We are a growers' purchasing federation that buys by public tender for orchards in twelve districts. We need a robotic weed mower with its charging station, because members can no longer find people to cut under the trees.

1. Volume is 1,500 sets a year. The tendered price is at most EUR 2,600 a set.
2. It cuts grass and stemmy weeds in a swath of at least 250 mm. Cutting height adjusts at least from 35 to 60 mm, with nobody visiting the machine.
3. It works on slopes of up to 25 degrees, along and across, at 0.4 m/s or more.
4. It passes under low branches and between stakes: at most 950 mm long, 600 mm wide and 400 mm high. One person lifts it, so at most 18 kg.
5. It mows for one hour per charge at an average of 130 W, from a 25.2 V battery that our depots can test.
6. It returns and recharges by itself within 1.5 hours. Our mains units give 29.4 V and 5 A. Boundary wires are already laid.
7. It meets trunks daily. It must notice contact and survive a 200 N push on the nose. The stop control must survive 100 N.
8. Blades stop within 2 s when the stop control is pressed or the machine is lifted, to IEC 60335-2-107. A 12 mm test finger at the front must not reach them.
9. It stays outdoors in sun and rain, protected to IP44.
10. The station stands on bare soil, without a foundation.
11. Members change blades and batteries with hand tools. Wearing bearings and seals are standard sizes.
12. Bidders should be established machinery makers with machining, sheet metal, welding and assembly, and suppliers of castings, forgings, mouldings, rubber, extrusions, springs, gears, coatings and electronics.

**Design reasoning**

**What the slope asks of the wheels**

At the 18 kg limit the mower weighs 177 N. On 25 degrees, 75 N pulls it downhill. I add 15% of the weight, 27 N, for soft ground, so the wheels must push with 102 N.

Two driven rear wheels and a free castor would be cheapest. I estimate 48 N on each rear wheel and 61 N on the front one, so the rear pair carries 61% of the weight. Leaving out drag and weight transfer, it would need a friction coefficient of tan 25° / 0.61 = 0.76. With all three wheels driven, 0.47 is enough, or 102/(177 × cos 25°) = 0.64 with the drag, which damp grass is likelier to give. I drive all three.

The rear tyres are 250 mm across and the front one 160 mm. Rated torques of 5.8 N m at each rear wheel and 3.1 N m at the front give 2 × 5.8/0.125 + 3.1/0.08 = 132 N. At 37 rpm the rear tyres run at 0.48 m/s.

The track is 450 mm and the wheelbase 530 mm. On a 25 degree slope the mower stays upright at any heading while its centre of mass lies below about 270 mm. Battery, wheel motors and cutter all sit low: I estimate 160 mm.

**One drive for three wheels**

The price rules out separate front and rear drives. Each wheel has a bought 42 mm planetary gearmotor behind the same moulded flange, turned axle, two 6901 bearings and lip seal. Only the motor's size and the gear ratio differ. The rear drives enter the tub from outside as cartridges on four screws. The front one bolts to a 4 mm steel fork.

The rear tyre's middle lies 21.5 mm outside the outer bearing, and the bearings are 16 mm apart. A 48 N wheel load therefore puts 48 × 37.5/16 = 113 N on the outer bearing. On a side slope, even all 75 N on one tyre add only 75 × 125/16 = 586 N, against a static rating of about 1,460 N. A 3 mm cross pin carries the 9 N m peak as 9,000/8 = 1,125 N on each side of the 8 mm gearmotor shaft, against 2,750 N by ISO 8750.

**Steering that also feels a lift**

A driven front wheel must be steered. A worm gearmotor of 1 N m acts through an 18:54 gear pair and gives about 2.8 N m at the fork. Turning the tyre on the spot takes about 61 N × 0.8 × 0.02 m = 1 N m. The worm holds the angle without power. A stone could break it, so the pinion slips at 2 N m, which is 6 N m at the fork.

The fork's 20 mm shaft slides in a brass sleeve, and the sleeve turns in two 6805 bearings. When the nose is lifted, the fork drops up to 8 mm and a ring magnet leaves its Hall switch. A separate feeler foot would catch in weeds. The price of this choice is that the shaft must slide freely although the motor hangs to one side. I grease it for life.

**Cutting stems without flinging stones**

A rigid bar would pass every stone's blow to the spindle. Four thin blades swing freely on a steel disc and fold back instead. They cut a 300 mm circle at 2,400 rpm, a tip speed of 38 m/s. Each weighs about 10 g and pulls 0.010 × 0.122 × 251² = 77 N on its M5 pivot. Both edges are ground, so the cutter can reverse and use the second edge.

A 4 mm aluminium shield hangs 10 mm below the blades all round. Its five front sides have 8 mm slots, which admit stems but not a 12 mm finger. In 3 mm sheet, one tooth taking 144 N, about as much push as the tyres can grip, would be close to yield, and a bent tooth lets a finger in. The 4 mm sheet is (4/3)² = 1.8 times as strong, for about 0.3 kg more. The shield also spreads the cutter motor's heat, so I make it of aluminium rather than steel.

**Changing height through a sealed floor**

A fixed motor with a sliding spindle would need a seal that both slides and runs at 2,400 rpm. Instead the whole motor rises and falls in a cup on two 10 mm rods, and a rubber bellows closes the gap to the tub.

A Tr8x2 screw moves the cup 40 mm, from 30 to 70 mm cutting height. Its lead angle is 5 degrees, below the friction angle of about 8, so it holds without power. Lifting 150 N takes 150 × 3.5 mm × tan 13° = 0.12 N m, and the gearmotor gives 0.15.

**Meeting trunks**

A switched front bumper would miss hits on the flanks. I float the whole shell on four rubber posts, and two magnets over Hall switches report about 5 mm of shift. Head on, two ribs behind the charging socket meet the tub's rim after 15 mm. I estimate that the posts have taken 160 N by then, which leaves 40 N of the 200 N for the ribs. Two ultrasonic sensors in the nose slow the mower before it touches.

The stop bar bottoms on the shell after 3 mm. It works two switches in series, one near each end, so a push on one end still stops the machine.

**Energy and docking**

Seven pairs of lithium cells in series match both the 25.2 V and the 29.4 V. At 6 Ah the pack holds 151 Wh, against 130 Wh for the hour.

Charging pins under the belly would stand in mud. The station therefore reaches into the nose with a raised arm, whose two studs press two sprung leaves. Ribs on the base plate guide the front wheel. The plate lies on the soil under six ground pegs, and the mower's own weight helps to hold it.

**What 1,500 a year pays for**

Thermoforming the shell would need a cheaper tool, but 18 bosses would have to be bonded inside each one. I mould it in ASA, which stands sunlight, with 3 mm walls and draft. Tub and lid are ABS. The wheels, drive flanges and cutter cup are glass-filled nylon, for stiffness.

Metal pieces get no casting dies. Plates are laser-cut and, where needed, bent; round pieces are turned from bar. Blades are different: 6,000 a year plus spares justify a blanking die.

**Cables that move**

The front motor's cable has a 10.5 mm plug that passes through the 12 mm bore of the steering shaft, with slack for 90 degrees each way. The cutter's cables loop over the cup for the lift. Leads to the shell part at three sealed M12 plugs.

**Assembly and service**

The tub receives the rear drives, then steering and fork, lift and cutter, boards and battery. The lid closes on a foam cord with 16 screws. Rear wheels, shell and station follow.

Blades come off from below, each on one screw and a lock nut, which a spanner reaches past the disc's edge. For the battery, the owner removes four nuts, the shell, its three plugs, the lid and a clamp. That is slow, but a change of blades leaves the lid's seal closed.

**Check against the brief**

1. Price: not costed; parts, tools and assembly must be added up against EUR 2,600 before release. The shared wheel drive and the laser-cut plates serve it.
2. Swath 300 mm, height 30 to 70 mm by motor: met. Stemmy weeds entering through the slots: to be tested.
3. Speed 0.48 m/s: met. Push 132 N against 102 N: met on rated torque. Grip on wet slopes: to be tested; if the tyres slip, they need deeper lugs.
4. About 845 × 520 × 350 mm: met. Mass about 16 kg before cables, fork spring and a larger battery: not shown to stay within 18 kg, to be weighed.
5. One hour at 130 W: met only with a new pack, 151 Wh. Aged to the usual 80%, it holds 121 Wh: missed. It needs 130/(0.8 × 25.2) = 6.4 Ah, plus what the charging diode costs. Whether the depots' testers fit its plug has to be asked. In unbroken rough growth at 8 A it lasts only 45 minutes.
6. Recharge: 5.2 Ah at 5 A takes just over an hour, plus the taper at the end. To be tested. A protective diode leaves the pack slightly short of full. Return along the boundary wire and docking: to be tested.
7. Noticing contact, 200 N on the nose and 100 N on the stop bar: to be tested, since all three rest on the rubber posts and the shell's flex.
8. Two-second stop and finger test: to be tested. Stop at a lifted tail: missed. The dropping fork feels only a lifted nose, and the tilt sensor must ignore 25 degrees, a tail 530 × sin 25° = 224 mm up. The rear bump switch therefore stops the blades too, since it opens when the shell rises about 2.3 mm above it. Lifting the tail takes about 75 N, which pulls 41 N on each rear post; whether that stretches them far enough has to be tested. A trunk that shifts the shell trips this switch as well, so it leaves the wheels power to back off.
9. IP44: to be tested. Sun: ASA stands it; the PP bumper and base plate and the nylon wheels need UV-stabilised grades, not specified yet.
10. No foundation: met. The pegs' hold in soft soil: to be tested.
11. Hand tools, standard bearings and shaft seals: met. The bellows also wears and is a special part: missed. I know of no standard size that fits: would the federation accept a stocked spare?
12. Bidders: met. They machine, cut, bend and assemble; mouldings, rubber and electronics come from suppliers, as listed.

The weakest point is the sliding fork. On a 30 degree side slope I estimate 14 N of weight against up to 12 N of friction, so every machine is tilted and checked at assembly. A sure drop is missed: a spring must push the fork down with 12 N more, making 26 N against 12 N. On a 25 degree climb, with the centre of mass some 160 mm up, the front wheel carries 157 × (0.39 × cos 25° − 160/530 × sin 25°) = 35 N, enough to hold up 15 N of fork and 12 N of spring. Where the spring goes has to be worked out, since the shaft's flange lies only 1 mm under the head tube.

**Open points**

The model that follows still lacks:

- fork spring, a battery of over 6.4 Ah, UV-stabilised grades for bumper, base plate and wheels, the costing, and proof that the rear posts stretch far enough: no release without them
- the federation's answer on the bellows: no release without it, since a standard size would change the cup and the tub

design.py (build123d, millimetres) builds the pieces and their assembly, and ends with product, the parts list, where each made piece names the folder of its shop programs. Its other words: bodies: what moves as one, the first standing still; joins: how the copies of a body hold; joints: a tree, each at 0 in the pose drawn; after: joints that move first; holds_by: the pair that keeps a setting, or hand, or load; loose: taken away before the rest moves; lifted: off the floor for this move; stops: copies that meet at the end of a range; couples: gears, screws, belts and cables; followers: pushed along until they touch; rolls: how it runs on the floor; springs: their two ends; cables: drawn only; order: each copy with the way it comes from, and how far; show: about six seconds of the product at work; along: threaded on before the wire is fixed; yearly: how many are made in a year; spec: the ratings, loads, sizes and flows of such a product; drives: what moves each axis; tools: tool points with their payload; unit: two parts of one bought reducer or screw. Part 1 of 5:

FILE: design.py
"""Three-wheel-drive robotic weed mower, docked in its charging station.

X runs from nose to tail and Z up; the origin lies on the ground under the rear axle.
"""

import functools
import math

from build123d import *


# ---------------------------------------------------------------- axes
PLATE_T = 3  # the wheels stand on the station's plate
TYRE_R = 125
AXLE_Z = PLATE_T + TYRE_R
FRONT_TYRE_R = 80
FRONT_AXLE_Z = PLATE_T + FRONT_TYRE_R
STEER_X = -530
CUTTER_X = -215
LIFT_TRAVEL = 40  # cutting height 70 down to 30
CUT_R = 150

# ---------------------------------------------------------------- mouldings and their screws
WALL = 3
THIN_WALL = 2.5
RIB = 2
DRAFT = 1
CORE_DRAFT = 0.6
CORNER_R, THIN_CORNER_R, JOINT_R, ROOT_R = WALL / 2, THIN_WALL / 2, 1, 0.8  # inside corners between walls, between ribs, and at the roots of ribs and bosses
SHUT_OFF_LEAN = 4  # of edges at which a mould's cavity shuts on its core
BOSS = {2.9: (6.5, 2.3), 3.5: (7.5, 2.8), 4.2: (9, 3.3)}  # boss and pilot hole for each thread-forming screw
PRESS_MOULDED, PRESS_BORED = 0.2, 0.06  # interference of seats in plastic
GLUE_PLAY = 0.15
CLEAR = {2.9: 3.4, 3: 3.4, 3.5: 4, 4: 4.5, 4.2: 4.8, 5: 5.5, 6: 6.6}

# ---------------------------------------------------------------- shell
# x, height of the crown; y and z of the channel's foot, the ridge, the crease, the hollow and the ledge; y of the skirt; the shoulder's bulge
SHELL_ROWS = [
    (-690, 190, 7, 189, 13, 188, 20, 183, 22, 150, 23, 125, 26, 4),
    (-683, 206, 19, 203, 33, 199, 51, 184, 54, 150, 56, 125, 60, 1),
    (-668, 229, 36, 221, 60, 216, 90, 185, 94, 150, 96, 125, 101, -2),
    (-647, 262, 48, 246, 85, 243, 131, 187, 134, 150, 136, 125, 141, -5),
    (-623, 295, 55, 270, 102, 279, 166, 189, 169, 149, 171, 125, 175, -6),
    (-594, 312, 60, 296, 113, 308, 197, 191, 200, 147, 202, 126, 205, -3),
    (-552, 326, 64, 315, 117, 328, 226, 193, 230, 144, 232, 127, 235, 2),
    (-486, 339, 68, 329, 118, 344, 242, 196, 249, 141, 252, 132, 254, 7),
    (-403, 345, 72, 336, 118, 352, 239, 202, 244, 145, 255, 139, 258, 9),
    (-316, 345, 74, 337, 119, 354, 230, 217, 237, 152, 256, 147, 259, 9),
    (-235, 341, 76, 332, 117, 350, 220, 243, 229, 168, 256, 160, 259, 9),
    (-190, 336, 76, 327, 115, 345, 213, 263, 224, 186, 255, 174, 259, 9),
    (-155, 332, 76, 323, 113, 340, 206, 281, 220, 219, 255, 202, 260, 8),
    (-118, 328, 76, 320, 112, 333, 199, 294, 216, 259, 254, 243, 260, 7),
    (-78, 324, 76, 316, 111, 325, 192, 301, 212, 285, 254, 271, 260, 6),
    (-30, 318, 74, 312, 109, 316, 186, 303, 210, 297, 254, 288, 260, 4),
    (20, 312, 72, 308, 104, 309, 182, 302, 208, 299, 254, 295, 260, 2),
    (62, 306, 70, 303, 102, 303, 180, 298, 206, 295, 253, 290, 260, 2),
    (100, 297, 68, 295, 100, 293, 176, 286, 202, 281, 251, 271, 260, 2),
    (128, 279, 64, 277, 96, 275, 170, 265, 198, 258, 249, 238, 259, 2),
    (142, 261, 56, 258, 84, 256, 150, 245, 178, 236, 222, 217, 235, 2),  # the tail
    (150, 243, 38, 240, 56, 238, 98, 229, 118, 220, 142, 205, 156, 2),
    (154, 224, 12, 223, 18, 222, 30, 217, 35, 211, 42, 198, 52, 2),
]
SHELL_STEPS = 56
SCOOP_BULGE, SKIRT_BULGE = -2.5, 0.3  # per cent of the span
SHELL_BLEND = 5
SHELL_BASE_Z = 70
END_LEAN = 3  # draft of the nose and the tail
BUMPER_TOP_Z, BUMPER_BOTTOM_Z = 163, 111
NOTCH_X, SKIRT_TIP = -492, (-420, 90)
ARCH = [(-183, 82), (-150, 120), (-100, 195), (-62, 233), (0, 254), (45, 248), (85, 227), (124, 184)]
POD_X, POD_TOP_Z, POD_W = -637, 305, 82
SONAR_Y, SONAR_Z, SONAR_D, SONAR_PAD_D = 19, 282, 22, 29
SONAR_X = POD_X - 3
MOUTH = [(42, 262), (54, 243), (54, 216), (44, 201)]  # half of the socket's outline: y, z
RECESS_Z = 312
RECESS_FLOOR, RECESS_RIM = (-333, -104, 83), (-338, -55, 119)  # front, back, half width
RECESS_RIM_Z = 360
KEYPAD_WINDOW = (-300, -180, 58)
DRAIN_X, DRAIN_D = -314, 7
BUFFERS = [(x, side * y) for x, y in ((-430, 162), (95, 150)) for side in (-1, 1)]
BUFFER_D, BUFFER_H, BUFFER_STUDS = 20, 40, (9, 12)
INSERT_HOLE, INSERT_L, INSERT_BOSS_D = 8, 12.7, 15  # for M6 heat-set inserts
BUMPER_END = (-430, 254)
BUMPER_TAB_Z, BUMPER_TAB_W, BUMPER_SCREW_IN = 186, 29, 21
BUMPER_SCREW_SHARES = (0.13, 0.23, 0.33, 0.67, 0.77, 0.87)
SOCKET_EARS = [(-624, side * 66) for side in (-1, 1)]
SOCKET_EAR_Z = 240
MAGNET_D, MAGNET_H = 8, 3
MAGNET_GAP = 4  # over a bump sensor's face; its field falls from 74 to 28 mT as the shell shifts 5 mm
MAGNET_SEAT_D = MAGNET_D + GLUE_PLAY
BUMPER_RIBS, BUMPER_RIB_H = 9, 1.5

# ---------------------------------------------------------------- hatch and stop bar
HATCH_ROWS = [(-326, 339, 344), (-288, 343, 350), (-247, 344, 352), (-180, 338, 344), (-111, 329, 333)]  # x, edge, crown
HATCH_W = 156
HINGE_X, HINGE_Z, HINGE_Y, HINGE_L, HINGE_T = -319, 332, 63, 22, 8
HINGE_SCREW_PITCH = 12
HINGE_PIN_D, HINGE_PIN_L = 3, 30
HATCH_OPEN = 96
CATCH, CATCH_GAP = (-169, 0), 1  # two magnets hold the hatch shut
STAY, STAY_Z, STAY_SCREW_L = (-172, 67), 326, 9.5  # a cord takes a push on the open hatch
BAR_X, BAR_L, BAR_W, BAR_TOP_Z, BAR_SLOPE = -139, 35, 93, 338, 8
BAR_TRAVEL = 3
STEM_Y, STEM_D, STEM_END_Z, SPRING_SEAT_Z = 14, 8, 299, 330  # two stems, each inside its own spring, slide in bosses under the well
STEM_HOLE = 8.7  # at its wide end
SWITCH_Y, SWITCH_D, PLUNGER_Z = 34, 12, 321  # a switch near each end, so that a rocking bar still opens one

# ---------------------------------------------------------------- socket and contacts
SOCKET_BACK_X = -608
SOCKET_SUNK = 0.5  # its rim lies so far behind the shell's face
CONTACT_Y, CONTACT_Z = 16, 238
LEAF_T, LEAF_W, LEAF_R, LEAF_FOOT, LEAF_ARM, LEAF_TIP = 0.3, 18, 1.5, 9.5, 25, 5
LEAF_ANGLE, LEAF_FREE = 26.5, 10  # drawn as docked; free, it stands 10 degrees further out, so the stud presses it 4 mm with 3 N
LEAF_Z, LEAF_HOLE = 205.5, 4.5
ARM_STOP_X, ARM_STOP_Z = -625.6, 244  # a rib that stops the arm at the end of the leaves' stroke
SHELL_STOP_H, SHELL_STOP_Y, SHELL_STOP_Z = 7, 40, (210, 240)  # two ribs on the socket's back meet the tub's rim in a hard bump, before the terminals can
SOCKET_GATE_Z, SOCKET_GATE_PAD_D = 232, 4.5  # the sprue is cut off on a pad, level with those ribs
STUD_HEAD_D, STUD_HEAD_H, STUD_D, STUD_GRIP = 14, 3.5, 6, 4.5
BULLET_D, BULLET_L, RECEPTACLE_D, RECEPTACLE_L = 4, 8, 5, 16
TERMINAL_T, TERMINAL_L, TERMINAL_D = 0.8, 13, 3.6

# ---------------------------------------------------------------- wheels
RIM_R, RIM_INNER_R, RIM_SEAT_R, WHEEL_W = 112, 93, 109, 50
SPOKES, SPOKE_W, SPOKE_DROP, SPOKE_ANGLE = 6, 13, 8, 73
SPOKE_ROOT_R, HUB_D, HUB_RECESS_D, HUB_BACK, HUB_L = 24, 22, 24, 15, 22
SPOKE_BLEND, SPOKE_EDGE_R = 3, 1.5
HUB_INSERT_D, HUB_INSERT_GROOVE, HEX_AF, HUB_NIP = 16, (14, 4), 9, 0.5  # the insert outlasts the hexagon by the nip, so the nut clamps it
TYRE_W, LUGS, LUG_H = 45, 30, 6
TYRE_AT, RIM_LIP_T = 2, 2.5  # the tyre lies between the rim's face and a lip
KEY_ANGLES, KEY_W, KEY_H, TYRE_STRETCH = (-15, 0, 15), 4, 2, 2
FRONT_SEAT_R, FRONT_W, FRONT_LUGS = 66, 44, 20
FRONT_GATE_R, FRONT_GATE_PAD_D = 22, 6  # the sprue is cut off on a pad, clear of tyre and nut

# ---------------------------------------------------------------- station
POST_X, POST_HALF_W, POST_R = (-794, -723), 79, 10
SEAM_Z, SEAM_GROOVE, POST_TOP_Z, POST_DRAFT = 103, (1, 2), 248, 1.5
ARM_TIP_X, ARM_ROOT_HALF_W, ARM_TIP_HALF_W = -626, 53, 33
ARM_EDGE = [(-724, 186), (-706, 203), (-680, 214), (-620, 221)]  # its lower edge: x, z
SPIGOT_H, POST_SCREW_Z, POST_SCREW_Y = 20, 119, 28
COVER_SEAM_Z = 92
COVER_ROWS = [(92, -911, -802, 47, 17), (152, -905, -808, 41, 16), (172, -893, -810, 39, 4), (192, -879, -812, 37, 3), (202, -872, -824, 36, 2)]  # z, front, back, half width, corner
CHEEK_ROWS = [(92, -893, -803, 68, 5), (124, -889, -806, 65, 5), (138, -884, -810, 38, 3)]
COVER_EDGE_R = 2
COVER_SCREW_X, COVER_SCREW_Y, CHANNEL_W, CHANNEL_Y = -849, 56, 23, 38.5
NOTCH_AT, NOTCH, DOCK_CLIP_Y = -878, (16, 11), 55
LIP_H, LIP_PLAY, DOCK_WAY_D = 4, 0.8, 12  # a lip on the deck, inside the cover, keeps splash out
GUIDE_Y = 24  # the front wheel's guides, which centre the socket on the arm within 4 mm
RAMP_X, RAMP_HALF_W, RAMP_Z, RAMP_TOE_X = -660, 76, 60, -622
PLATE_PLAN = [(48, 295), (-190, 295), (-430, 135), (-930, 92)]
PEG_D, PEG_HEAD_D, PEG_HEAD_H = 12, 42, 6
PEG_HOLES = [(x, side * y) for x, y in ((8, 271), (-300, 194), (-590, 98)) for side in (-1, 1)]

# ---------------------------------------------------------------- tub and lid
TUB_PLAN, TUB_R, TUB_DRAFT = [(105, 95), (48, 168), (-375, 168), (-470, 98), (-580, 74)], 20, 2
FLOOR_Z, FLANGE_Z, RIM_Z, FLANGE_W = 94, 216, 222, 6
TRAY_X, TRAY_Z, TRAY_RIB_Y, TRAY_OUTER_RIB_Y = -388, 204, 22, 57  # the raised floor over the front wheel
FLOOR_RIB_H, PORT_RIB_X, PORT_RIB_Y, PORT_RIB_Z = 14, 29, 146, 170
CLIP_D, CLIP_T, CLIP_W, CLIP_OFFSET, LOOM_Y = 9, 1.2, 9, 9.5, 125
CORD_D, GROOVE = 4.5, (-1, 4)  # the lid's seal, and its groove measured from the wall
LID_SCREW_OUT = 11.5
LID_SCREW_SHARES = [(0.2,), (0.14,), (0.23, 0.47, 0.72, 0.96), (), (0.2, 0.82)]  # along each side of the plan, from the tail
LID_Z, DOME_Z, DOME = 266, 298, (-566, -168, 62)
BUMP_SENSORS = [(-440, DOME_Z), (40, LID_Z)]  # x, and the height of the lid there
BUMP_HEAD_H, BUMP_THREAD_L = 3, 16
LID_SOCKETS = [(-415, -95), (-415, 95), (-75, 90)]  # charging, sonars, stop switch
SOCKET_THREAD_L, PLUG_Z, PLUG_L = 9, 26, 32
VENT, VENT_THREAD_L = (-20, -100), 10
KEYPAD_X, KEYPAD_L, KEYPAD_W, KEYPAD_T = -256, 76, 92, 4
MAIN_SWITCH_X, MAIN_SWITCH_HOLE, MAIN_SWITCH_DEPTH, ROCKER_THROW = -198, (22, 30), 24, 20
HALL_L, HALL_W, HALL_T, HALL_PITCH, HALL_BOSS = 25, 11, 3, 17, 8
WELL_R, WELL_Z, WELL_RIM_Z, WELL_HOLE_R = 84, 132, 135, 53
PORT_Y, PORT_D, PORT_WALL, PORT_PITCH = 182, 50, 4, 50
BOARD_Z, BOARD_T = 115, 1.6
MAIN_BOARD, MAIN_BOARD_SIZE = (-76, 0), (92, 280)
MAIN_BOARD_HOLES = [(x, y) for x in (-40, 40) for y in (-134, -45, 45, 134)]
NOSE_BOARD, NOSE_BOARD_SIZE = (-333, 0), (40, 240)
NOSE_BOARD_HOLES = [(x, y) for x, y in ((-14, -75), (14, -20), (-14, 20), (14, 75))]
DOCK_BOARD, DOCK_BOARD_SIZE, DOCK_BOARD_Z = (-860, 0), (68, 58), 100
DOCK_BOARD_HOLES = [(x, y) for x in (-29, 29) for y in (-24, 24)]
BATTERY_X, BATTERY_SIZE = 33, (110, 74, 56)
CLAMP_W, CLAMP_SCREW_Y, CLAMP_FOOT_Z, PAD_T, PAD_SQUEEZED = 40, 52, 117, 3, 2
# keyed connectors: size of socket and plug together, then the place of each on its board. Like plugs on one board carry supply, ground and motor leads on the same pins.
CONNECTOR = {
    "Battery connector": (10.5, 15, 24), "Power connector": (10.5, 11, 24), "Charge connector": (10.5, 6.5, 24), "Motor connector": (10.5, 19, 24),
    "Signal connector": (6, 17.5, 10), "Stop connector": (6, 12.5, 10), "Sensor connector": (6, 10, 10), "Thermistor connector": (6, 7.5, 10), "Worm motor connector": (4.5, 14, 8),
}
MAIN_PLUGS = {
    "battery": ("Battery connector", 34, 13), "switch": ("Power connector", 34, -23), "charge": ("Charge connector", -34, -116), "left": ("Motor connector", 34, -104), "right": ("Motor connector", 34, 104),
    "front": ("Motor connector", -34, 112), "cutter": ("Motor connector", -34, -70), "steering": ("Worm motor connector", -38, 84), "lift": ("Worm motor connector", -38, 62),
    "keypad": ("Signal connector", -38, -24), "nose": ("Signal connector", -38, -94), "sonars": ("Signal connector", -38, 26), "stop": ("Stop connector", 38, 62),
    "height": ("Sensor connector", -38, -3), "bump": ("Sensor connector", 38, 28), "drop": ("Sensor connector", 38, 78), "heat": ("Thermistor connector", -38, 9.5),
}
NOSE_PLUGS = {"main": ("Signal connector", 12, -55), "home": ("Sensor connector", -12, 50), "bump": ("Sensor connector", -12, -40)}
DOCK_PLUGS = {"arm": ("Charge connector", 22, 0), "supply": ("Power connector", -22, 8), "loop": ("Sensor connector", -24, -11)}

# ---------------------------------------------------------------- wheel drive, along its axis from the flange's back
GEARHEAD_D, GEARHEAD_L, GEARHEAD_PCD, GEARHEAD_PILOT = 42, 46, 35, 2
REAR_MOTOR, FRONT_MOTOR = (42, 62), (36, 42)  # diameter, length
OUTPUT_D, OUTPUT_L, CROSS_PIN_D, CROSS_PIN_L = 8, 18, 3, 14
AXLE_D, AXLE_BEARING = 12, (12, 24, 6, 15.8)  # 6901: bore, outside, width, inner ring
COLLAR_D, COLLAR_L = 15, 10
SEAL = (12, 22, 5)
INNER_BEARING_AT = GEARHEAD_PILOT
OUTER_BEARING_AT = INNER_BEARING_AT + AXLE_BEARING[2] + COLLAR_L
SEAL_AT, HOUSING_L, HOUSING_D = 25.5, 31, 31
CROSS_PIN_AT = INNER_BEARING_AT + AXLE_BEARING[2] + COLLAR_L / 2
HUB_AT, THREAD_D, THREAD_L = 33, 8, 12
FLANGE_SQUARE, FLANGE_T, FLANGE_SPIGOT, MOTOR_SCREW_AT = 64, 4.5, 6, 23
ORING_D, ORING_CORD, ORING_SQUEEZED, ORING_GROOVE_W = 52, 2, 1.5, 2.8
FORK_Y, FORK_T, FORK_R, FORK_Z, FORK_SLOT = 29, 4, 4, 184, (12, 146)  # the cable's slot: width, lower end
CAN_L, MOTOR_SOCKET_AT, MOTOR_SOCKET_HOLE = 95, 51, 12
MOTOR_PLUG_D, MOTOR_PLUG_L = 10.5, 26  # it passes through the steering shaft

# ---------------------------------------------------------------- steering
STEER_BEARING, STEER_SEAL = (25, 37, 7, 28.8), (20, 37, 7)  # 6805
SHAFT_FLANGE_D, SHAFT_FLANGE_T, SHAFT_PCD, SHAFT_BORE = 48, 6, 36, 12
SHAFT_D, SHAFT_HEX, SHAFT_END_D, SHAFT_PLAY, HEX_PLAY = 20, 16, 15, 0.05, 0.1
WHEEL_DROP = 8  # the shaft slides down its sleeve by this much when the nose is lifted
NECK_Z, HEAD_TOP_Z, NECK_D = 195, 238, 48
HEAD_TUBE_D, HEAD_TUBE_BORE, HEAD_TUBE_FLANGE_T, HEAD_TUBE_PLAY = 42, 34, 2, 0.2
QUILL_Z, QUILL_COLLAR, QUILL_HEX_Z, QUILL_TOP_Z, QUILL_FLATS = 202.5, (28, 2), 240, 255, 22  # the sleeve
LOWER_BEARING_Z, UPPER_BEARING_Z = QUILL_Z + QUILL_COLLAR[1], HEAD_TOP_Z - STEER_BEARING[2]
DROP_WASHER, RING_MAGNET = (21, 1.5), (30, 3)  # outside, thickness
DROP_SENSOR_R, DROP_SENSOR_GAP = 14, 3.5  # its field falls from 60 to 19 mT as the wheel drops
MODULE, GEAR_TEETH, PINION_TEETH, BACKLASH = 1.5, 54, 18, 0.15
GEAR_Z, GEAR_W = 243, 8
PINION_X = STEER_X + MODULE * (GEAR_TEETH + PINION_TEETH) / 2
PINION_W, PINION_HUB_D, PINION_HUB_L = GEAR_W + 1, 15, 8
CLUTCH_D, CLUTCH_PLAY, CLUTCH_RING, CLUTCH_END = 12, 0.06, (10.5, 6), 2.5  # a tolerance ring in a groove (diameter, width) lets the pinion slip at 2 N m
WAVE_T = 0.8
CIRCLIP = {12: (11.5, 1), 15: (14.3, 1), 25: (23.9, 1.2)}  # DIN 471: groove, thickness
STOP_PEG_R, STOP_PEG_Z, STOP_PEG_FLOOR, STOP_RIB_ANGLE, STEER_RANGE = 32, 224, 1.5, 109, 90
SHEET_T = 3
STEER_PLATE_Z = 235
STEER_PLATE_HOLES = [(x, y) for x in (-18, 30) for y in (-TRAY_RIB_Y, TRAY_RIB_Y)]
WORM_BOX, WORM_MOTOR = (-15, 31, 32, 25), (24, 43)  # front, back, width, height; diameter, length
WORM_HOLES = [(x, y) for x in (-9, 24) for y in (-9, 9)]
WORM_SHAFT_D, WORM_SHAFT_L, WORM_SHAFT_FLAT = 6, 22, 2.5

# ---------------------------------------------------------------- cutter and lift, at the top of their travel
CUP_D, DECK_Z, DECK_T = 70, 189, 4
MOUNT_Z, MOUNT_FLANGE_T, MOUNT_D, MOUNT_GROOVE, MOTOR_Z = 94, 3, 63, (61, 3), 107  # the motor's aluminium mount is the cup's floor
CUTTER_MOTOR_D, CUTTER_MOTOR_L, CUTTER_PCD, CUTTER_PILOT = 57, 76, 38, (25, 2)
SPINDLE_D, KEY, SEAL_BOSS_D, SEAL_BOSS_Z = 10, 3, 28, 89.5
DISC_Z, DISC_T, DISC_R, DISC_PILOT_D, DISC_PCD, DISC_WINDOWS = 74.5, 2, 119, 16, 35, (68, 52)
HUB_TOP_Z, HUB_FLANGE_D, HUB_FLANGE_T, HUB_BOSS_D = 88.5, 48, 6, 22
BLADES, PIVOT_R = 4, 106
BLADE_HEEL, BLADE_W, BLADE_T, BLADE_BEVEL, BLADE_LAND, BLADE_PLAY = 12, 22, 1.2, 25, 0.2, 0.3
BLADE_Z = DISC_Z - BLADE_PLAY - BLADE_T
SLEEVE_D, SLEEVE_FLANGE_D, SLEEVE_FLANGE_T = 8, 14, 1.5
SHIELD_SIDES, SHIELD_R, SHIELD_T, SHIELD_BEND_R, SHIELD_FLAP_W = 12, 157, 4, 4, 80
SHIELD_EDGE_Z, SHIELD_PAD_R, SHIELD_PCD = BLADE_Z - 10, 26, 41  # the skirt hangs 10 mm below the blades all round
COMB_SIDES, COMB_SLOTS, COMB_SLOT_W, COMB_PITCH, COMB_TOP_Z = 5, 5, 8, 14.5, 76  # the front sides let stems in, but no finger; the slots end two thicknesses below the bend
BOOT_R, BOOT_FOLDS, BOOT_SQUEEZED = (40, 51), 4, 1.5
BASE_Z, BASE_R, BASE_HOLE_R = WELL_RIM_Z + BOOT_SQUEEZED, 82, 39
BASE_SCREWS, BASE_PCD = 8, 132  # close round the bellows' flange, and one on either side of each rod
RODS, ROD_D, ROD_L = [(52, side * 52) for side in (-1, 1)], 10, 92
ROD_SPIGOT_D, ROD_SPIGOT_L = 7, 2.5  # in reamed holes of base ring and bridge, which set the rods' pitch
BUSH_D, BUSH_L, BUSH_FLANGE = 12, 8, (18, 1)
GUIDE_Z, GUIDE_L = 182, 34
CUP_RIM_Z = 208  # the cup's wall runs on above its deck, and the guides' ribs end in it
BRIDGE_Z = BASE_Z + SHEET_T + ROD_L
LEAD_X, LEAD_D, LEAD_PITCH, LEAD_Z, LEAD_L = 62, 8, 2, 141, 70
NUT_D, NUT_L, NUT_FLANGE, NUT_PITCH = 10.2, 15, (22, 3.5), 16
COUPLING_D, COUPLING_Z, COUPLING_L, COUPLING_SCREWS = 16, 201, 24, (5, 18)
HEIGHT_SENSOR, HEIGHT_MAGNET_Z = (58, -27), 222


# ================================================================ shapes that many pieces use
def tan(degrees):
    return math.tan(math.radians(degrees))


def polar(radius, degrees, about=(0, 0)):
    return about[0] + radius * math.cos(math.radians(degrees)), about[1] + radius * math.sin(math.radians(degrees))


def circle_of(radius, count, first=0, about=(0, 0)):
    return [polar(radius, first + 360 * k / count, about) for k in range(count)]


def both_sides(half):
    """A whole outline from its half on the +y side."""
    return [*half, *((x, -y) for x, y in reversed(half))]


def oblong(front, back, half_width):
    return both_sides([(back, half_width), (front, half_width)])


def centred(length, width, at=(0, 0)):
    return [(x + at[0], y + at[1]) for x, y in oblong(-length / 2, length / 2, width / 2)]


def outline(points, radius=0, grow=0):
    """A polygon with round corners, grown or shrunk all round."""
    with BuildSketch(mode=Mode.PRIVATE) as sketch:
        Polygon(*points, align=None)
        if radius:
            fillet(sketch.vertices(), radius)
        if grow:
            offset(amount=grow, kind=Kind.INTERSECTION)
    face = sketch.face()
    return face if face.normal_at().Z > 0 else -face


def drafted(face, wide_z, narrow_z, draft=DRAFT):
    """The face, at wide_z, drawn up or down to narrow_z with draft."""
    rise = (0, 0, abs(narrow_z - wide_z))
    solid = Solid.extrude_taper(face, rise, draft) if draft else Solid.extrude(face, rise)
    return Pos(0, 0, wide_z) * (solid if narrow_z > wide_z else solid.mirror(Plane.XY))


def peg(d, start_z, end_z, at=(0, 0), draft=0):
    """A cylinder of diameter d at start_z; with draft it narrows toward end_z."""
    plane, length = Plane((*at, start_z), x_dir=(1, 0, 0), z_dir=(0, 0, end_z - start_z)), abs(end_z - start_z)
    return Solid.make_cone(d / 2, d / 2 - length * tan(draft), length, plane) if draft else Solid.make_cylinder(d / 2, length, plane)


def bore(d, start, way, length, draft=0):
    return Plane(start, z_dir=way).location * peg(d, 0, length, draft=draft)


def boss(screw, tip_z, root_z, at):
    return peg(BOSS[screw][0], tip_z, root_z, at, -CORE_DRAFT)


def pilot(screw, mouth_z, end_z, at):
    return peg(BOSS[screw][1], mouth_z, end_z, at, CORE_DRAFT)


def rib(start, end, root_z, tip_z, thickness=RIB):
    """A drafted rib between two points, as thick as given at its root."""
    run = Vector(end) - Vector(start)
    place = Pos((Vector(start) + Vector(end)) / 2) * Rot(0, 0, math.degrees(math.atan2(run.Y, run.X)))
    return place * drafted(outline(centred(run.length, thickness)), root_z, tip_z, CORE_DRAFT)


def across(face, half_width):
    """A side view (x, z) drawn through along y."""
    return Solid.extrude(Plane.XZ.offset(-half_width) * face, (0, -2 * half_width, 0))


def turned(profile):
    """A profile (radius, z) revolved about the z axis; a third number rounds that corner."""
    with BuildSketch(mode=Mode.PRIVATE) as side:
        add(outline([corner[:2] for corner in profile]))
        for r, z, radius in (corner for corner in profile if len(corner) == 3):
            fillet(side.vertices().sort_by_distance((r, z, 0))[0], radius)
    return Solid.revolve(Plane.XZ * side.face(), 360, Axis.Z)


def roots(part, z, up=1):
    """The edges at which ribs, bosses and walls rise from the flat faces at that height, or hang from them."""
    flats = [face for face in part.faces().filter_by(Plane.XY) if abs(face.center().Z - z) < 0.01 and face.normal_at().Z * up > 0]
    risen = {edge for face in part.faces() if (face.center().Z - z) * up > CORNER_R for edge in face.edges()}
    return [edge for face in flats for edge in face.edges() if edge in risen]


def stacked(levels):
    """Straight flanks between outlines: (z, face), ..."""
    return Solid.make_loft([Pos(0, 0, z) * face.outer_wire() for z, face in levels], ruled=True)


def ring(inside, outside, height):
    with BuildPart(mode=Mode.PRIVATE) as tube:
        with BuildSketch():
            Circle(outside / 2)
            Circle(inside / 2, mode=Mode.SUBTRACT)
        extrude(amount=height)
    return tube.part


TAP_DRILL = {3: 2.5, 4: 3.3, 5: 4.2}


def tapped(d, thread, drilled, start, way):
    """A blind tapped hole: the thread, the drill's run beyond it, and its point."""
    r = TAP_DRILL[d] / 2
    return Plane(start, z_dir=way).location * turned([(0, 0), (d / 2, 0), (d / 2, thread), (r, thread), (r, drilled), (0, drilled + r / tan(59))])


def bent_strip(thickness, radius, flats, angles):
    """Side view of a strip that starts along x with its underside on 0; a positive angle folds up."""
    with BuildSketch(mode=Mode.PRIVATE) as side:
        with BuildLine():
            under, way = Vector(0, 0), Vector(1, 0)
            top = lambda: under + way.rotate(Axis.Z, 90) * thickness
            Line(under, top())
            for flat, angle in zip(flats, [*angles, 0]):
                Line(under, under + way * flat)
                Line(top(), top() + way * flat)
                under += way * flat
                if angle:
                    JernArc(top(), way, radius + thickness * (angle < 0), angle)
                    under, way = JernArc(under, way, radius + thickness * (angle > 0), angle) @ 1, way.rotate(Axis.Z, angle)
            Line(under, top())
        make_face()
    return side.face()


def on_board(middle, places):
    return [(middle[0] + x, middle[1] + y) for x, y in places]


# ================================================================ shell
def faired(rows, count):
    """Rows at even steps, on smoothed curves that pass close to the given ones and never overshoot them."""
    steps = [math.hypot(b[0] - a[0], 0.7 * max(abs(v - u) for u, v in zip(a[1:], b[1:]))) for a, b in zip(rows, rows[1:])]
    rates = [[(v - u) / h for u, v in zip(a, b)] for a, b, h in zip(rows, rows[1:], steps)]
    slopes = [rates[0], *([2 * p * q / (p + q) if p * q > 0 else 0 for p, q in zip(a, b)] for a, b in zip(rates, rates[1:])), rates[-1]]
    out = []
    for i in range(count):
        s, k = i * sum(steps) / (count - 1), 0
        while k < len(steps) - 1 and s > steps[k]:
            s, k = s - steps[k], k + 1
        t, h = s / steps[k], steps[k]
        out.append([(1 + 2 * t) * (1 - t) ** 2 * a + t * (1 - t) ** 2 * h * p + t * t * (3 - 2 * t) * b + t * t * (t - 1) * h * q for a, b, p, q in zip(rows[k], rows[k + 1], slopes[k], slopes[k + 1])])
    for _ in range(2):
        out = [out[0], *([(a + 2 * b + c) / 4 for a, b, c in zip(*three)] for three in zip(out, out[1:], out[2:])), out[-1]]
    return out


def shell_section(row):
    """Control points of one section, from skirt to skirt: bulged spans with a small blend at each crease."""
    x, crown, *sizes, skirt, shoulder = row
    corners = [Vector(0, 0, crown), *(Vector(0, y, z) for y, z in zip(sizes[::2], sizes[1::2])), Vector(0, skirt, SHELL_BASE_Z)]
    half = []
    for k, (a, b, bulge) in enumerate(zip(corners, corners[1:], (0, 0, shoulder, SCOOP_BULGE, 0, SKIRT_BULGE))):
        run = b - a
        blend = SHELL_BLEND / (run.length + 5 * SHELL_BLEND)
        for t in (0.3, 0.6, 1 - blend, 1) if k == 0 else (blend, 0.35, 0.65, 1 - blend, 1):
            half.append(a + Vector(0, run.Y * t, run.Z * t * t) if k == 0 else a + run * t + Vector(0, -run.Z, run.Y) * (4 * t * (1 - t) * bulge / 100))
    lean = tan(END_LEAN) * (max(0, 1 - (x - SHELL_ROWS[0][0]) / 60) - max(0, 1 - (SHELL_ROWS[-1][0] - x) / 40))
    points = [*(Vector(0, -p.Y, p.Z) for p in reversed(half)), corners[0], *half]
    return [Vector(x + lean * (p.Z - SHELL_ROWS[0][1]), p.Y, p.Z) for p in points]


@functools.cache
def shell_body(inset=0):
    """The shell's outer body, or the room that lies so far inside it."""
    net = [shell_section(row) for row in faired(SHELL_ROWS, SHELL_STEPS)]
    wires = []
    for i, section in enumerate(net):
        before, after, points = net[max(i - 1, 0)], net[min(i + 1, len(net) - 1)], []
        for j, p in enumerate(section):
            left, right = section[max(j - 2, 0)], section[min(j + 2, len(section) - 1)]
            outward = (after[j] - before[j]).cross((right - p).normalized() + (p - left).normalized() if 0 < j < len(section) - 1 else right - left).normalized()
            if i in (0, len(net) - 1):
                outward = Vector(-1 if i == 0 else 1, 0, 0)
            points.append(p - outward * inset)
        points[0], points[-1] = (end + (end - near).normalized() * inset for end, near in ((points[0], points[1]), (points[-1], points[-2])))
        curve = Edge.make_bspline(points, [0, 0, 0, *range(len(points) - 2), *[len(points) - 3] * 3], 3)
        wires.append(Wire([curve, Edge.make_line(points[-1], points[0])]))
    return Solid.make_loft(wires)


def under_shell():
    """All that lies below the shell's edge: the bumper's notch, the skirt and the wheel arch."""
    front, back = SHELL_ROWS[0][0] - 100, SHELL_ROWS[-1][0] + 100
    with BuildSketch(mode=Mode.PRIVATE) as side:
        with BuildLine():
            Polyline(ARCH[-1], (back, ARCH[-1][1]), (back, 0), (front, 0), (front, BUMPER_TOP_Z), (NOTCH_X, BUMPER_TOP_Z), SKIRT_TIP, ARCH[0])
            Spline(*ARCH)
        make_face()
        fillet([v for v in side.vertices() if math.dist((v.X, v.Y), ARCH[0]) < 1], 20)
    return across(side.face(), 400)


def pod(inset=0):
    """The brow over the socket that carries the two sonars."""
    wires = []
    for run, width, rise in ((inset, POD_W, 0), (30, POD_W + 6, 7), (90, POD_W + 4, 16)):
        plane = Plane((POD_X + run, 0, SONAR_Z), x_dir=(0, 1, 0), z_dir=(1, 0, -tan(END_LEAN)))
        top, half = POD_TOP_Z - SONAR_Z + rise - inset, width / 2 - inset
        with BuildSketch(mode=Mode.PRIVATE) as face:
            Polygon((-half - 9, -45), (half + 9, -45), (half - 4, top), (4 - half, top), align=None)
            fillet(face.vertices().group_by(Axis.Y)[-1], 0.8 * half)
        wires.append(plane * face.face().outer_wire())
    return Solid.make_loft(wires)


def recess(grow=0):
    """The well in which the hatch lies."""
    with BuildPart(mode=Mode.PRIVATE) as well:
        add(stacked([(RECESS_Z - grow, outline(oblong(*RECESS_FLOOR), 6, 0.5 * grow)), (RECESS_RIM_Z, outline(oblong(*RECESS_RIM), 6, 1.3 * grow))]))
        fillet(well.faces().sort_by(Axis.Z)[0].edges(), CORNER_R + grow)
    return well.part


def mouth(grow=0):
    return outline([(-z, y) for z, y in [(z, y) for y, z in MOUTH] + [(z, -y) for y, z in reversed(MOUTH)]], 6, grow)


ALONG_X = Rot(0, 90, 0)  # lays a piece's z along x; its x then points down


def nose_openings():
    """The socket's opening and the sonars' holes."""
    return [ALONG_X * drafted(mouth(1.5), SHELL_ROWS[0][0] - 30, POD_X + 8, CORE_DRAFT), *(bore(SONAR_D, (POD_X - 5, side * SONAR_Y, SONAR_Z), (1, 0, 0), 12) for side in (-1, 1))]


def recess_openings():
    holes = [peg(SWITCH_D + 0.2, RECESS_Z + 1, RECESS_Z - WALL - 1, at) for at in STOP_SWITCHES]
    holes += [peg(STEM_HOLE, RECESS_Z + 1, STEM_END_Z - 1, (BAR_X, side * STEM_Y), CORE_DRAFT) for side in (-1, 1)]
    holes += [peg(CLEAR[3], RECESS_Z + 1, RECESS_Z - WALL - 1, at) for at in HINGE_SCREWS]
    return [*holes, drafted(outline(oblong(*KEYPAD_WINDOW), 10), RECESS_Z + 1, RECESS_Z - WALL - 1, 3)]


@functools.cache
def bumper_path():
    """The nose in plan, at the bumper's height."""
    half = [*((row[0], row[8]) for row in SHELL_ROWS[1:8]), BUMPER_END]
    return Edge.make_spline([Vector(x, y) for x, y in [*((x, -y) for x, y in reversed(half)), (SHELL_ROWS[0][0] - 1, 0), *half]])


def on_bumper(share, inward=0):
    """A point at a share of the bumper's length, so far behind its face."""
    point, way = bumper_path() @ share, bumper_path() % share
    return point.X + way.Y * inward, point.Y - way.X * inward


BUMPER_SCREWS = [on_bumper(share, BUMPER_SCREW_IN) for share in BUMPER_SCREW_SHARES]
HINGE_SCREWS = [(HINGE_X, side * (HINGE_Y + way * HINGE_SCREW_PITCH / 2)) for side in (-1, 1) for way in (-1, 1)]
STOP_SWITCHES = [(BAR_X, side * SWITCH_Y) for side in (-1, 1)]
BUMP_MAGNETS = [(x, z + BUMP_HEAD_H + MAGNET_GAP) for x, z in BUMP_SENSORS]
BUFFER_Z = FLANGE_Z + WALL
BUFFER_TOP_Z = BUFFER_Z + BUFFER_H


@functools.cache
def shell_outside():
    with BuildPart(mode=Mode.PRIVATE) as outside:
        add(shell_body())
        add(pod())
        add([bore(SONAR_PAD_D, (SONAR_X, side * SONAR_Y, SONAR_Z), (1, 0, 0), 4.5, -DRAFT) for side in (-1, 1)])
        add(recess(), mode=Mode.SUBTRACT)
    return outside.part


@functools.cache
def shell_room():
    """The room under the shell, less its bosses."""
    top = RECESS_RIM_Z + 10
    bosses = [peg(INSERT_BOSS_D, BUFFER_TOP_Z, top, at, -CORE_DRAFT) - peg(INSERT_HOLE, BUFFER_TOP_Z, BUFFER_TOP_Z + INSERT_L, at) - peg(INSERT_HOLE - 0.2, BUFFER_TOP_Z, top, at, CORE_DRAFT) for at in BUFFERS]
    bosses += [boss(3.5, BUMPER_TAB_Z, top - 80, at) - pilot(3.5, BUMPER_TAB_Z, BUMPER_TAB_Z + 42, at) for at in BUMPER_SCREWS]
    bosses += [boss(4.2, SOCKET_EAR_Z, top - 50, at) - pilot(4.2, SOCKET_EAR_Z, SOCKET_EAR_Z + 32, at) for at in SOCKET_EARS]
    bosses += [peg(MAGNET_D + 4, z, top, (x, 0), -CORE_DRAFT) - peg(MAGNET_SEAT_D, z, z + MAGNET_H, (x, 0)) - peg(MAGNET_D - 1.5, z, top, (x, 0), CORE_DRAFT) for x, z in BUMP_MAGNETS]
    bosses += [peg(STEM_D + 5, STEM_END_Z, RECESS_Z - 1, (BAR_X, side * STEM_Y), -DRAFT) for side in (-1, 1)]
    bosses += [peg(MAGNET_D + 4, RECESS_Z - MAGNET_H - RIB, RECESS_Z - 1, CATCH, -DRAFT), boss(4.2, RECESS_Z - STAY_SCREW_L - RIB, RECESS_Z - 1, STAY)]
    with BuildPart(mode=Mode.PRIVATE) as room:
        add(shell_body(WALL))
        add(pod(WALL))
        add(recess(WALL), mode=Mode.SUBTRACT)
        fillet(room.edges(Select.NEW), CORNER_R)
        add(bosses, mode=Mode.SUBTRACT)
        fillet(room.edges(Select.NEW).filter_by(lambda edge: edge.length > math.pi * (MAGNET_D + 4)), ROOT_R)
    return room.part


def shell_moulding():
    with BuildPart(mode=Mode.PRIVATE) as shell:
        add(shell_outside())
        add(under_shell(), mode=Mode.SUBTRACT)
        add(shell_room(), mode=Mode.SUBTRACT)
        add(nose_openings() + recess_openings(), mode=Mode.SUBTRACT)
        add([peg(MAGNET_SEAT_D, RECESS_Z, RECESS_Z - MAGNET_H, CATCH), pilot(4.2, RECESS_Z, RECESS_Z - STAY_SCREW_L, STAY)], mode=Mode.SUBTRACT)
    return shell.part


def make_shell():
    with BuildPart() as shell:
        add(shell_moulding())
        add(peg(DRAIN_D, RECESS_Z + 1, RECESS_Z - WALL - 1, (DRAIN_X, 0)), mode=Mode.SUBTRACT)
    return shell.part


def behind_bumper():
    """Its ends are cut to the slope of the shell's notch."""
    slope = (SKIRT_TIP[0] - NOTCH_X) / (BUMPER_TOP_Z - SKIRT_TIP[1])
    return across(outline([(NOTCH_X - 0.7, BUMPER_TOP_Z), (NOTCH_X - 4.7, BUMPER_TAB_Z + 40), (0, BUMPER_TAB_Z + 40), (0, 0), (NOTCH_X - 0.7 + slope * BUMPER_TOP_Z, 0)]), 400)


def make_bumper():
    top, pitch = BUMPER_TOP_Z - 0.3, (BUMPER_TOP_Z - 0.3 - BUMPER_BOTTOM_Z) / BUMPER_RIBS
    ribs = [(depth, BUMPER_BOTTOM_Z + pitch * (k + share)) for k in range(BUMPER_RIBS) for depth, share in ((BUMPER_RIB_H, 0.08), (0, 0.3), (0, 0.7), (BUMPER_RIB_H, 0.92))]
    lip = [(8, top), (10, BUMPER_TAB_Z), (BUMPER_TAB_W, BUMPER_TAB_Z), (BUMPER_TAB_W + 0.1, BUMPER_TAB_Z - WALL), (12.6, BUMPER_TAB_Z - WALL), (10.6, top - THIN_WALL), (4.4, top - THIN_WALL), (3.3, BUMPER_BOTTOM_Z)]
    profile = [(0, BUMPER_BOTTOM_Z), *ribs[2:-1], (BUMPER_RIB_H - 0.4, top), *lip]
    with BuildPart() as bumper:
        add(Solid.make_loft([Wire.make_polygon([(*on_bumper(k / 24, depth), z) for depth, z in profile]) for k in range(25)]))
        add(behind_bumper(), mode=Mode.SUBTRACT)
        add([peg(CLEAR[3.5], BUMPER_TAB_Z - WALL - 1, BUMPER_TAB_Z + 1, at) for at in BUMPER_SCREWS], mode=Mode.SUBTRACT)
    return bumper.part


# ================================================================ hatch and stop bar
def hatch_top(drop=0):
    """All that lies under the hatch's crowned top, which has a crest across it."""
    wires, half = [], HATCH_W / 2 + 2
    for k, (x, edge, crown) in enumerate(HATCH_ROWS):
        x += 2 * ((k == len(HATCH_ROWS) - 1) - (k == 0))
        left, right = (x, -half, edge - drop), (x, half, edge - drop)
        wires.append(Wire([Edge.make_three_point_arc(left, (x, 0, crown - drop), right), *Wire.make_polygon([right, (x, half, RECESS_Z - 5), (x, -half, RECESS_Z - 5), left], close=False).edges()]))
    return Solid.make_loft(wires[:3]) + Solid.make_loft(wires[2:])


def bar_outline(grow=0):
    return outline(centred(BAR_L, BAR_W, (BAR_X, 0)), 5, grow)


def hatch_openings():
    """The relief that lets the front swing, the notches for the hinge blocks, and the stop bar's window."""
    front = HATCH_ROWS[0][0]
    relief = across(outline([(front - 30, RECESS_Z), (front - 30, HINGE_Z - 6), (HINGE_X + 3, HINGE_Z - 6), (HINGE_X + 13, RECESS_Z)]), HATCH_W)
    notch_top = HINGE_Z + 4.5
    notches = [drafted(outline(centred(6, HINGE_L + 0.2, (front + 0.5, side * HINGE_Y))), notch_top, RECESS_Z, -SHUT_OFF_LEAN) for side in (-1, 1)]
    return [relief, *notches, drafted(bar_outline(1.2), RECESS_Z + 5, RECESS_RIM_Z)]


def hinge_pin_hole(side):
    return bore(HINGE_PIN_D - 0.1, (HINGE_X, side * HATCH_W / 2, HINGE_Z), (0, -side, 0), HINGE_PIN_L + 2)


def make_hatch():
    front, back = HATCH_ROWS[0][0], HATCH_ROWS[-1][0]
    plan, top = oblong(front, back, HATCH_W / 2), RECESS_RIM_Z
    cheek_y, catch_z = HINGE_Y - HINGE_L / 2 - 2, RECESS_Z + CATCH_GAP
    catch = peg(MAGNET_D + 3.5, catch_z, top, CATCH, -CORE_DRAFT) - peg(MAGNET_SEAT_D, catch_z, catch_z + MAGNET_H, CATCH) - peg(MAGNET_D - 0.8, catch_z, top, CATCH, CORE_DRAFT)
    with BuildPart(mode=Mode.PRIVATE) as room:
        add(drafted(outline(plan, 4.5, -THIN_WALL), RECESS_Z, top, DRAFT))
        add(hatch_top(THIN_WALL), mode=Mode.INTERSECT)
        fillet([edge for edge in room.edges() if min((edge @ 0).Z, (edge @ 1).Z) > RECESS_Z + 1 and abs(edge.center().X - HATCH_ROWS[2][0]) > 1], THIN_CORNER_R)
        add([rib((front, side * cheek_y), (HINGE_X + 12, side * cheek_y), top, HINGE_Z - 6, 3.6) for side in (-1, 1)], mode=Mode.SUBTRACT)
        add([catch, boss(4.2, STAY_Z, top, STAY) - pilot(4.2, STAY_Z, top, STAY)], mode=Mode.SUBTRACT)
    with BuildPart() as hatch:
        add(drafted(outline(plan, 4), RECESS_Z, top, DRAFT))
        add(hatch_top(), mode=Mode.INTERSECT)
        add(room.part, mode=Mode.SUBTRACT)
        add([*hatch_openings(), hinge_pin_hole(-1), hinge_pin_hole(1)], mode=Mode.SUBTRACT)
    return hatch.part


def hinge_block_section():
    """An extruded strip with a rounded head: across, up from the well's floor."""
    height, r = HINGE_Z - RECESS_Z, HINGE_T / 2
    return [(-r, 0), (r, 0), *(polar(r, 15 * k, (0, height)) for k in range(13))]


def make_hinge_block():
    with BuildPart() as block:
        with BuildSketch(Plane.XZ):
            with Locations((0, (HINGE_Z - RECESS_Z) / 2)):
                Rectangle(HINGE_T, HINGE_Z - RECESS_Z)
            with Locations((0, HINGE_Z - RECESS_Z)):
                Circle(HINGE_T / 2)
        extrude(amount=HINGE_L / 2, both=True)
        add(bore(HINGE_PIN_D + 0.1, (0, -HINGE_L, HINGE_Z - RECESS_Z), (0, 1, 0), 2 * HINGE_L), mode=Mode.SUBTRACT)
        add([tapped(3, 7, 10, (0, side * HINGE_SCREW_PITCH / 2, 0), (0, 0, 1)) for side in (-1, 1)], mode=Mode.SUBTRACT)
    return block.part


def make_stop_bar():
    rim, top = RECESS_Z + BAR_TRAVEL, RECESS_RIM_Z
    under = lambda drop: Pos(BAR_X, 0, BAR_TOP_Z - drop) * Rot(0, BAR_SLOPE, 0) * peg(2 * BAR_W, 0, -60)
    with BuildPart(mode=Mode.PRIVATE) as room:
        add(drafted(bar_outline(-THIN_WALL), rim, top) & under(THIN_WALL))
        fillet(room.faces().sort_by(Axis.Z)[-1].edges(), THIN_CORNER_R)
    with BuildPart() as bar:
        add(drafted(bar_outline(), rim, top))
        for side in (-1, 1):
            add(peg(STEM_D, STEM_END_Z, rim + 1, (BAR_X, side * STEM_Y), -CORE_DRAFT))
        add(under(0), mode=Mode.INTERSECT)
        fillet(bar.faces().sort_by(Axis.Z)[-1].edges(), 1.5)
        posts = [peg(STEM_D, STEM_END_Z, top, (BAR_X, side * STEM_Y), -CORE_DRAFT) for side in (-1, 1)]
        posts += [rib((BAR_X - 8, side * STEM_Y), (BAR_X + 8, side * STEM_Y), top, SPRING_SEAT_Z, 2.4) for side in (-1, 1)]
        posts += [rib((x - u, y - v), (x + u, y + v), top, PLUNGER_Z, 2.4) for x, y in STOP_SWITCHES for u, v in ((6, 0), (0, 6))]
        add(room.part - posts, mode=Mode.SUBTRACT)
        add([pilot(4.2, STEM_END_Z, BAR_TOP_Z - 4, (BAR_X, side * STEM_Y)) for side in (-1, 1)], mode=Mode.SUBTRACT)
    return bar.part


def make_stop_spring():
    return ring(STEM_D + 2.4, STEM_D + 4, SPRING_SEAT_Z - RECESS_Z)


# ================================================================ charging socket
def socket_body(inset=0):
    with BuildPart(mode=Mode.PRIVATE) as body:
        add(ALONG_X * drafted(mouth(0.9 - inset), SHELL_ROWS[0][0] - 10, SOCKET_BACK_X - inset))
        fillet(body.faces().sort_by(Axis.X)[-1].edges(), THIN_CORNER_R + THIN_WALL - inset)
    return body.part


def socket_moulding():
    with BuildPart(mode=Mode.PRIVATE) as socket:
        add(socket_body())
        add(Pos(SOCKET_SUNK, 0, 0) * shell_outside(), mode=Mode.INTERSECT)
        add([ALONG_X * rib(*((-z, side * SHELL_STOP_Y) for z in SHELL_STOP_Z), SOCKET_BACK_X, SOCKET_BACK_X + SHELL_STOP_H) for side in (-1, 1)])
        add(bore(SOCKET_GATE_PAD_D, (SOCKET_BACK_X, 0, SOCKET_GATE_Z), (1, 0, 0), SHELL_STOP_H, DRAFT))
        fillet(socket.faces().filter_by(Axis.X).sort_by(SortBy.AREA)[-1].inner_wires().edges(), ROOT_R)
        for x, y in SOCKET_EARS:
            add(Plane((x, y, SOCKET_EAR_Z - WALL / 2), x_dir=(1, 0, 0), z_dir=(0, y, 0)).location * drafted(outline(centred(14, WALL + 0.24)), -14, 7, CORE_DRAFT))
        add(socket_body(THIN_WALL), mode=Mode.SUBTRACT)
        add(ALONG_X * rib((-ARM_STOP_Z - 6, 0), (6 - ARM_STOP_Z, 0), SOCKET_BACK_X - 1, ARM_STOP_X, 2.6))
        add([bore(CLEAR[4], (SOCKET_BACK_X - 5, side * CONTACT_Y, LEAF_Z + LEAF_HOLE), (1, 0, 0), 10) for side in (-1, 1)], mode=Mode.SUBTRACT)
    return socket.part

def make_socket():
    with BuildPart() as socket:
        add(socket_moulding())
        add([peg(CLEAR[4.2], SOCKET_EAR_Z + 1, SOCKET_EAR_Z - WALL - 1, at) for at in SOCKET_EARS], mode=Mode.SUBTRACT)
    return socket.part


def make_contact_leaf():
    with BuildPart() as leaf:
        add(across(bent_strip(LEAF_T, LEAF_R, [LEAF_FOOT, LEAF_ARM, LEAF_TIP], [LEAF_ANGLE, -2 * LEAF_ANGLE]), LEAF_W / 2))
        with Locations((LEAF_HOLE, 0, LEAF_T)):
            Hole(CLEAR[4] / 2, LEAF_T)
    return leaf.part


# ================================================================ wheels
def spoke_star(grow=0):
    points = []
    for k in range(SPOKES):
        tip = [Vector(RIM_INNER_R + 1.5, way * (SPOKE_W / 2 + 0.5)).rotate(Axis.Z, 360 * k / SPOKES) for way in (-1, 1)]
        points += [*((p.X, p.Y) for p in tip), polar(SPOKE_ROOT_R, 360 * (k + 0.5) / SPOKES)]
    with BuildSketch(mode=Mode.PRIVATE) as star:
        add(outline(points, 0, grow))
        fillet(star.vertices().sort_by_distance((0, 0, 0))[:SPOKES], SPOKE_BLEND - grow)
    return star.face()


def spoke_dome(drop=0):
    """The spokes fall back from the hub to the rim."""
    with BuildSketch(mode=Mode.PRIVATE) as side:
        with BuildLine():
            top, edge = (HUB_RECESS_D / 2 + 4, WHEEL_W - drop), (RIM_INNER_R + 4, WHEEL_W - SPOKE_DROP - drop)
            TangentArc(top, edge, tangent=(1, 0))
            Polyline(edge, (edge[0], 0), (0, 0), (0, top[1]), top)
        make_face()
    return Solid.revolve(Plane.XZ * side.face(), 360, Axis.Z)


def hub_insert_body(start_z=0):
    """Knurled, with a groove round its middle that keys it along the axle."""
    r, (groove_d, groove_w) = HUB_INSERT_D / 2, HUB_INSERT_GROOVE
    low, high = (HUB_L - groove_w) / 2, (HUB_L + groove_w) / 2
    return Pos(0, 0, start_z) * turned([(0, 0), (r, 0), (r, low), (groove_d / 2, low), (groove_d / 2, high), (r, high), (r, HUB_L), (0, HUB_L)])


def make_hub_insert():
    with BuildPart() as insert:
        add(hub_insert_body())
        with BuildSketch():
            RegularPolygon((HEX_AF + HEX_PLAY / 2) / 2, 6, major_radius=False)
        extrude(amount=HUB_L, mode=Mode.SUBTRACT)
    return insert.part


def tyre_keys(seat_r, width, draft=0, reach=KEY_H):
    """Three keys on each half of the rim; they stand along x, the way the mould's slides draw."""
    keys = []
    for x, y in (polar(seat_r, angle) for angle in KEY_ANGLES):
        key = ALONG_X * drafted(outline(centred(width + 2, KEY_W, (-width / 2, y))), x - reach, x + KEY_H, draft)
        keys += [key, Rot(0, 0, 180) * key]
    return keys


def make_rear_wheel():
    face, hub_face, back = WHEEL_W - WALL, HUB_BACK + HUB_L, TYRE_AT - RIM_LIP_T
    with BuildPart(mode=Mode.PRIVATE) as hollow:
        add(drafted(spoke_star(-THIN_WALL), HUB_BACK, WHEEL_W))
        add(spoke_dome(WALL), mode=Mode.INTERSECT)
        add([peg(HUB_D, HUB_BACK, WHEEL_W, draft=-CORE_DRAFT), peg(HUB_RECESS_D + 4.5, hub_face - WALL, WHEEL_W, draft=-DRAFT)], mode=Mode.SUBTRACT)
        add([rib((0, 0), polar(SPOKE_ROOT_R + SPOKE_BLEND, 360 * (k + 0.5) / SPOKES), WHEEL_W, HUB_BACK, 2.8) for k in range(SPOKES)], mode=Mode.SUBTRACT)
    with BuildPart(mode=Mode.PRIVATE) as pocket:
        add(hollow.solids().sort_by(Axis.X)[-1])
        fillet([edge for edge in pocket.edges() if max((edge @ 0).Z, (edge @ 1).Z) > HUB_BACK + 1], THIN_CORNER_R)
    with BuildPart() as wheel:
        add(drafted(spoke_star(), HUB_BACK, WHEEL_W))
        add(spoke_dome(), mode=Mode.INTERSECT)
        chamfer([edge for edge in wheel.edges() if min((edge @ 0).Z, (edge @ 1).Z) > hub_face and edge.geom_type == GeomType.BSPLINE and Vector(edge.center().X, edge.center().Y).length < RIM_INNER_R], SPOKE_EDGE_R)
        add(Rot(0, 0, 180 / SPOKES) * turned([(RIM_INNER_R - 0.5, HUB_BACK), (RIM_INNER_R + 2, HUB_BACK), (RIM_INNER_R + 2, WHEEL_W - 1), (RIM_INNER_R, WHEEL_W - 1)]))
        barrel = wheel.faces().filter_by(GeomType.CONE).sort_by(SortBy.AREA)[-1]
        fillet([edge for edge in barrel.edges() if edge.geom_type != GeomType.LINE and HUB_BACK + 1 < (edge @ 0.5).Z < face], THIN_CORNER_R)
        add([Rot(0, 0, 360 * k / SPOKES) * pocket.part for k in range(SPOKES)], mode=Mode.SUBTRACT)
        add(turned([(RIM_INNER_R - 0.5, HUB_BACK), (RIM_INNER_R - 0.3, 2), (RIM_INNER_R + 2, 2), (RIM_INNER_R + 2.6, face, CORNER_R), (RIM_SEAT_R - 3, face, CORNER_R), (RIM_SEAT_R - 2.5, back), (RIM_R - 0.5, back), (RIM_R, TYRE_AT), (RIM_SEAT_R, TYRE_AT, ROOT_R),
                    (RIM_SEAT_R, face, ROOT_R), (RIM_R, face), (RIM_R - 0.05, WHEEL_W - 1), (RIM_R - 1.2, WHEEL_W), (RIM_INNER_R + 1, WHEEL_W), (RIM_INNER_R, WHEEL_W - 1)]))
        add([Pos(0, 0, TYRE_AT) * key for key in tyre_keys(RIM_SEAT_R, TYRE_W, CORE_DRAFT)])
        add([peg(HUB_RECESS_D, WHEEL_W, hub_face, draft=2), hub_insert_body(HUB_BACK)], mode=Mode.SUBTRACT)
    return wheel.part


FRONT_HUB_BACK, FRONT_TYRE_W = FRONT_W / 2 + HUB_AT - FORK_Y, FRONT_W - WALL - TYRE_AT


def make_front_wheel():
    face, back, rim_r = FRONT_W - WALL, TYRE_AT - RIM_LIP_T, FRONT_SEAT_R + 3
    with BuildPart() as wheel:
        add(turned([(0, face), (FRONT_SEAT_R - 3, face), (FRONT_SEAT_R - 2.5, back), (rim_r - 0.5, back), (rim_r, TYRE_AT), (FRONT_SEAT_R, TYRE_AT, ROOT_R), (FRONT_SEAT_R, face, ROOT_R), (rim_r, face), (rim_r - 0.1, FRONT_W), (0, FRONT_W)]))
        add([peg(HUB_D, face, FRONT_HUB_BACK, draft=CORE_DRAFT), peg(HUB_D, FRONT_W, FRONT_HUB_BACK + HUB_L, draft=DRAFT)])
        add([rib(polar(HUB_D / 2 - 2, a), polar(FRONT_SEAT_R - 1.5, a), face, FRONT_HUB_BACK + 2) for a in range(0, 360, 360 // SPOKES)])
        fillet([edge for edge in roots(wheel, face, -1) + roots(wheel, FRONT_W)], CORNER_R)
        add([Pos(0, 0, TYRE_AT) * key for key in tyre_keys(FRONT_SEAT_R, FRONT_TYRE_W, CORE_DRAFT)])
        add(peg(FRONT_GATE_PAD_D, FRONT_W, FRONT_HUB_BACK + HUB_L, (FRONT_GATE_R, 0), 5))
        add(hub_insert_body(FRONT_HUB_BACK), mode=Mode.SUBTRACT)
    return wheel.part


def tyre(seat_r, outer_r, width, lugs):
    """A band with two staggered rows of lugs, stretched over the rim's lip and keyed to its seat. Bore as moulded, tread as fitted"""
    root_r = outer_r - LUG_H
    with BuildPart() as band:
        add(ring(2 * (seat_r - TYRE_STRETCH), 2 * root_r, width))
        for row in (0, 1):
            with BuildSketch(Plane.XY.offset(row * width / 2)):
                with PolarLocations(0, lugs, start_angle=row * 180 / lugs):
                    Polygon((root_r - 1, -6), (outer_r - 0.1, -3.5), (outer_r - 0.1, 3.5), (root_r - 1, 6), align=None)
            extrude(amount=width / 2)
        add(turned([(0, 0), (seat_r + 4, 0), (outer_r + 1, 9), (outer_r + 1, width - 9), (seat_r + 4, width), (0, width)]), mode=Mode.INTERSECT)
        add(tyre_keys(seat_r, width, reach=KEY_H + TYRE_STRETCH), mode=Mode.SUBTRACT)
    return band.part


def make_rear_tyre():
    return tyre(RIM_SEAT_R, TYRE_R, TYRE_W, LUGS)


def make_front_tyre():
    return tyre(FRONT_SEAT_R, FRONT_TYRE_R, FRONT_TYRE_W, FRONT_LUGS)


# ================================================================ station
def post_plan(grow=0):
    return outline(oblong(*POST_X, POST_HALF_W), POST_R, grow)
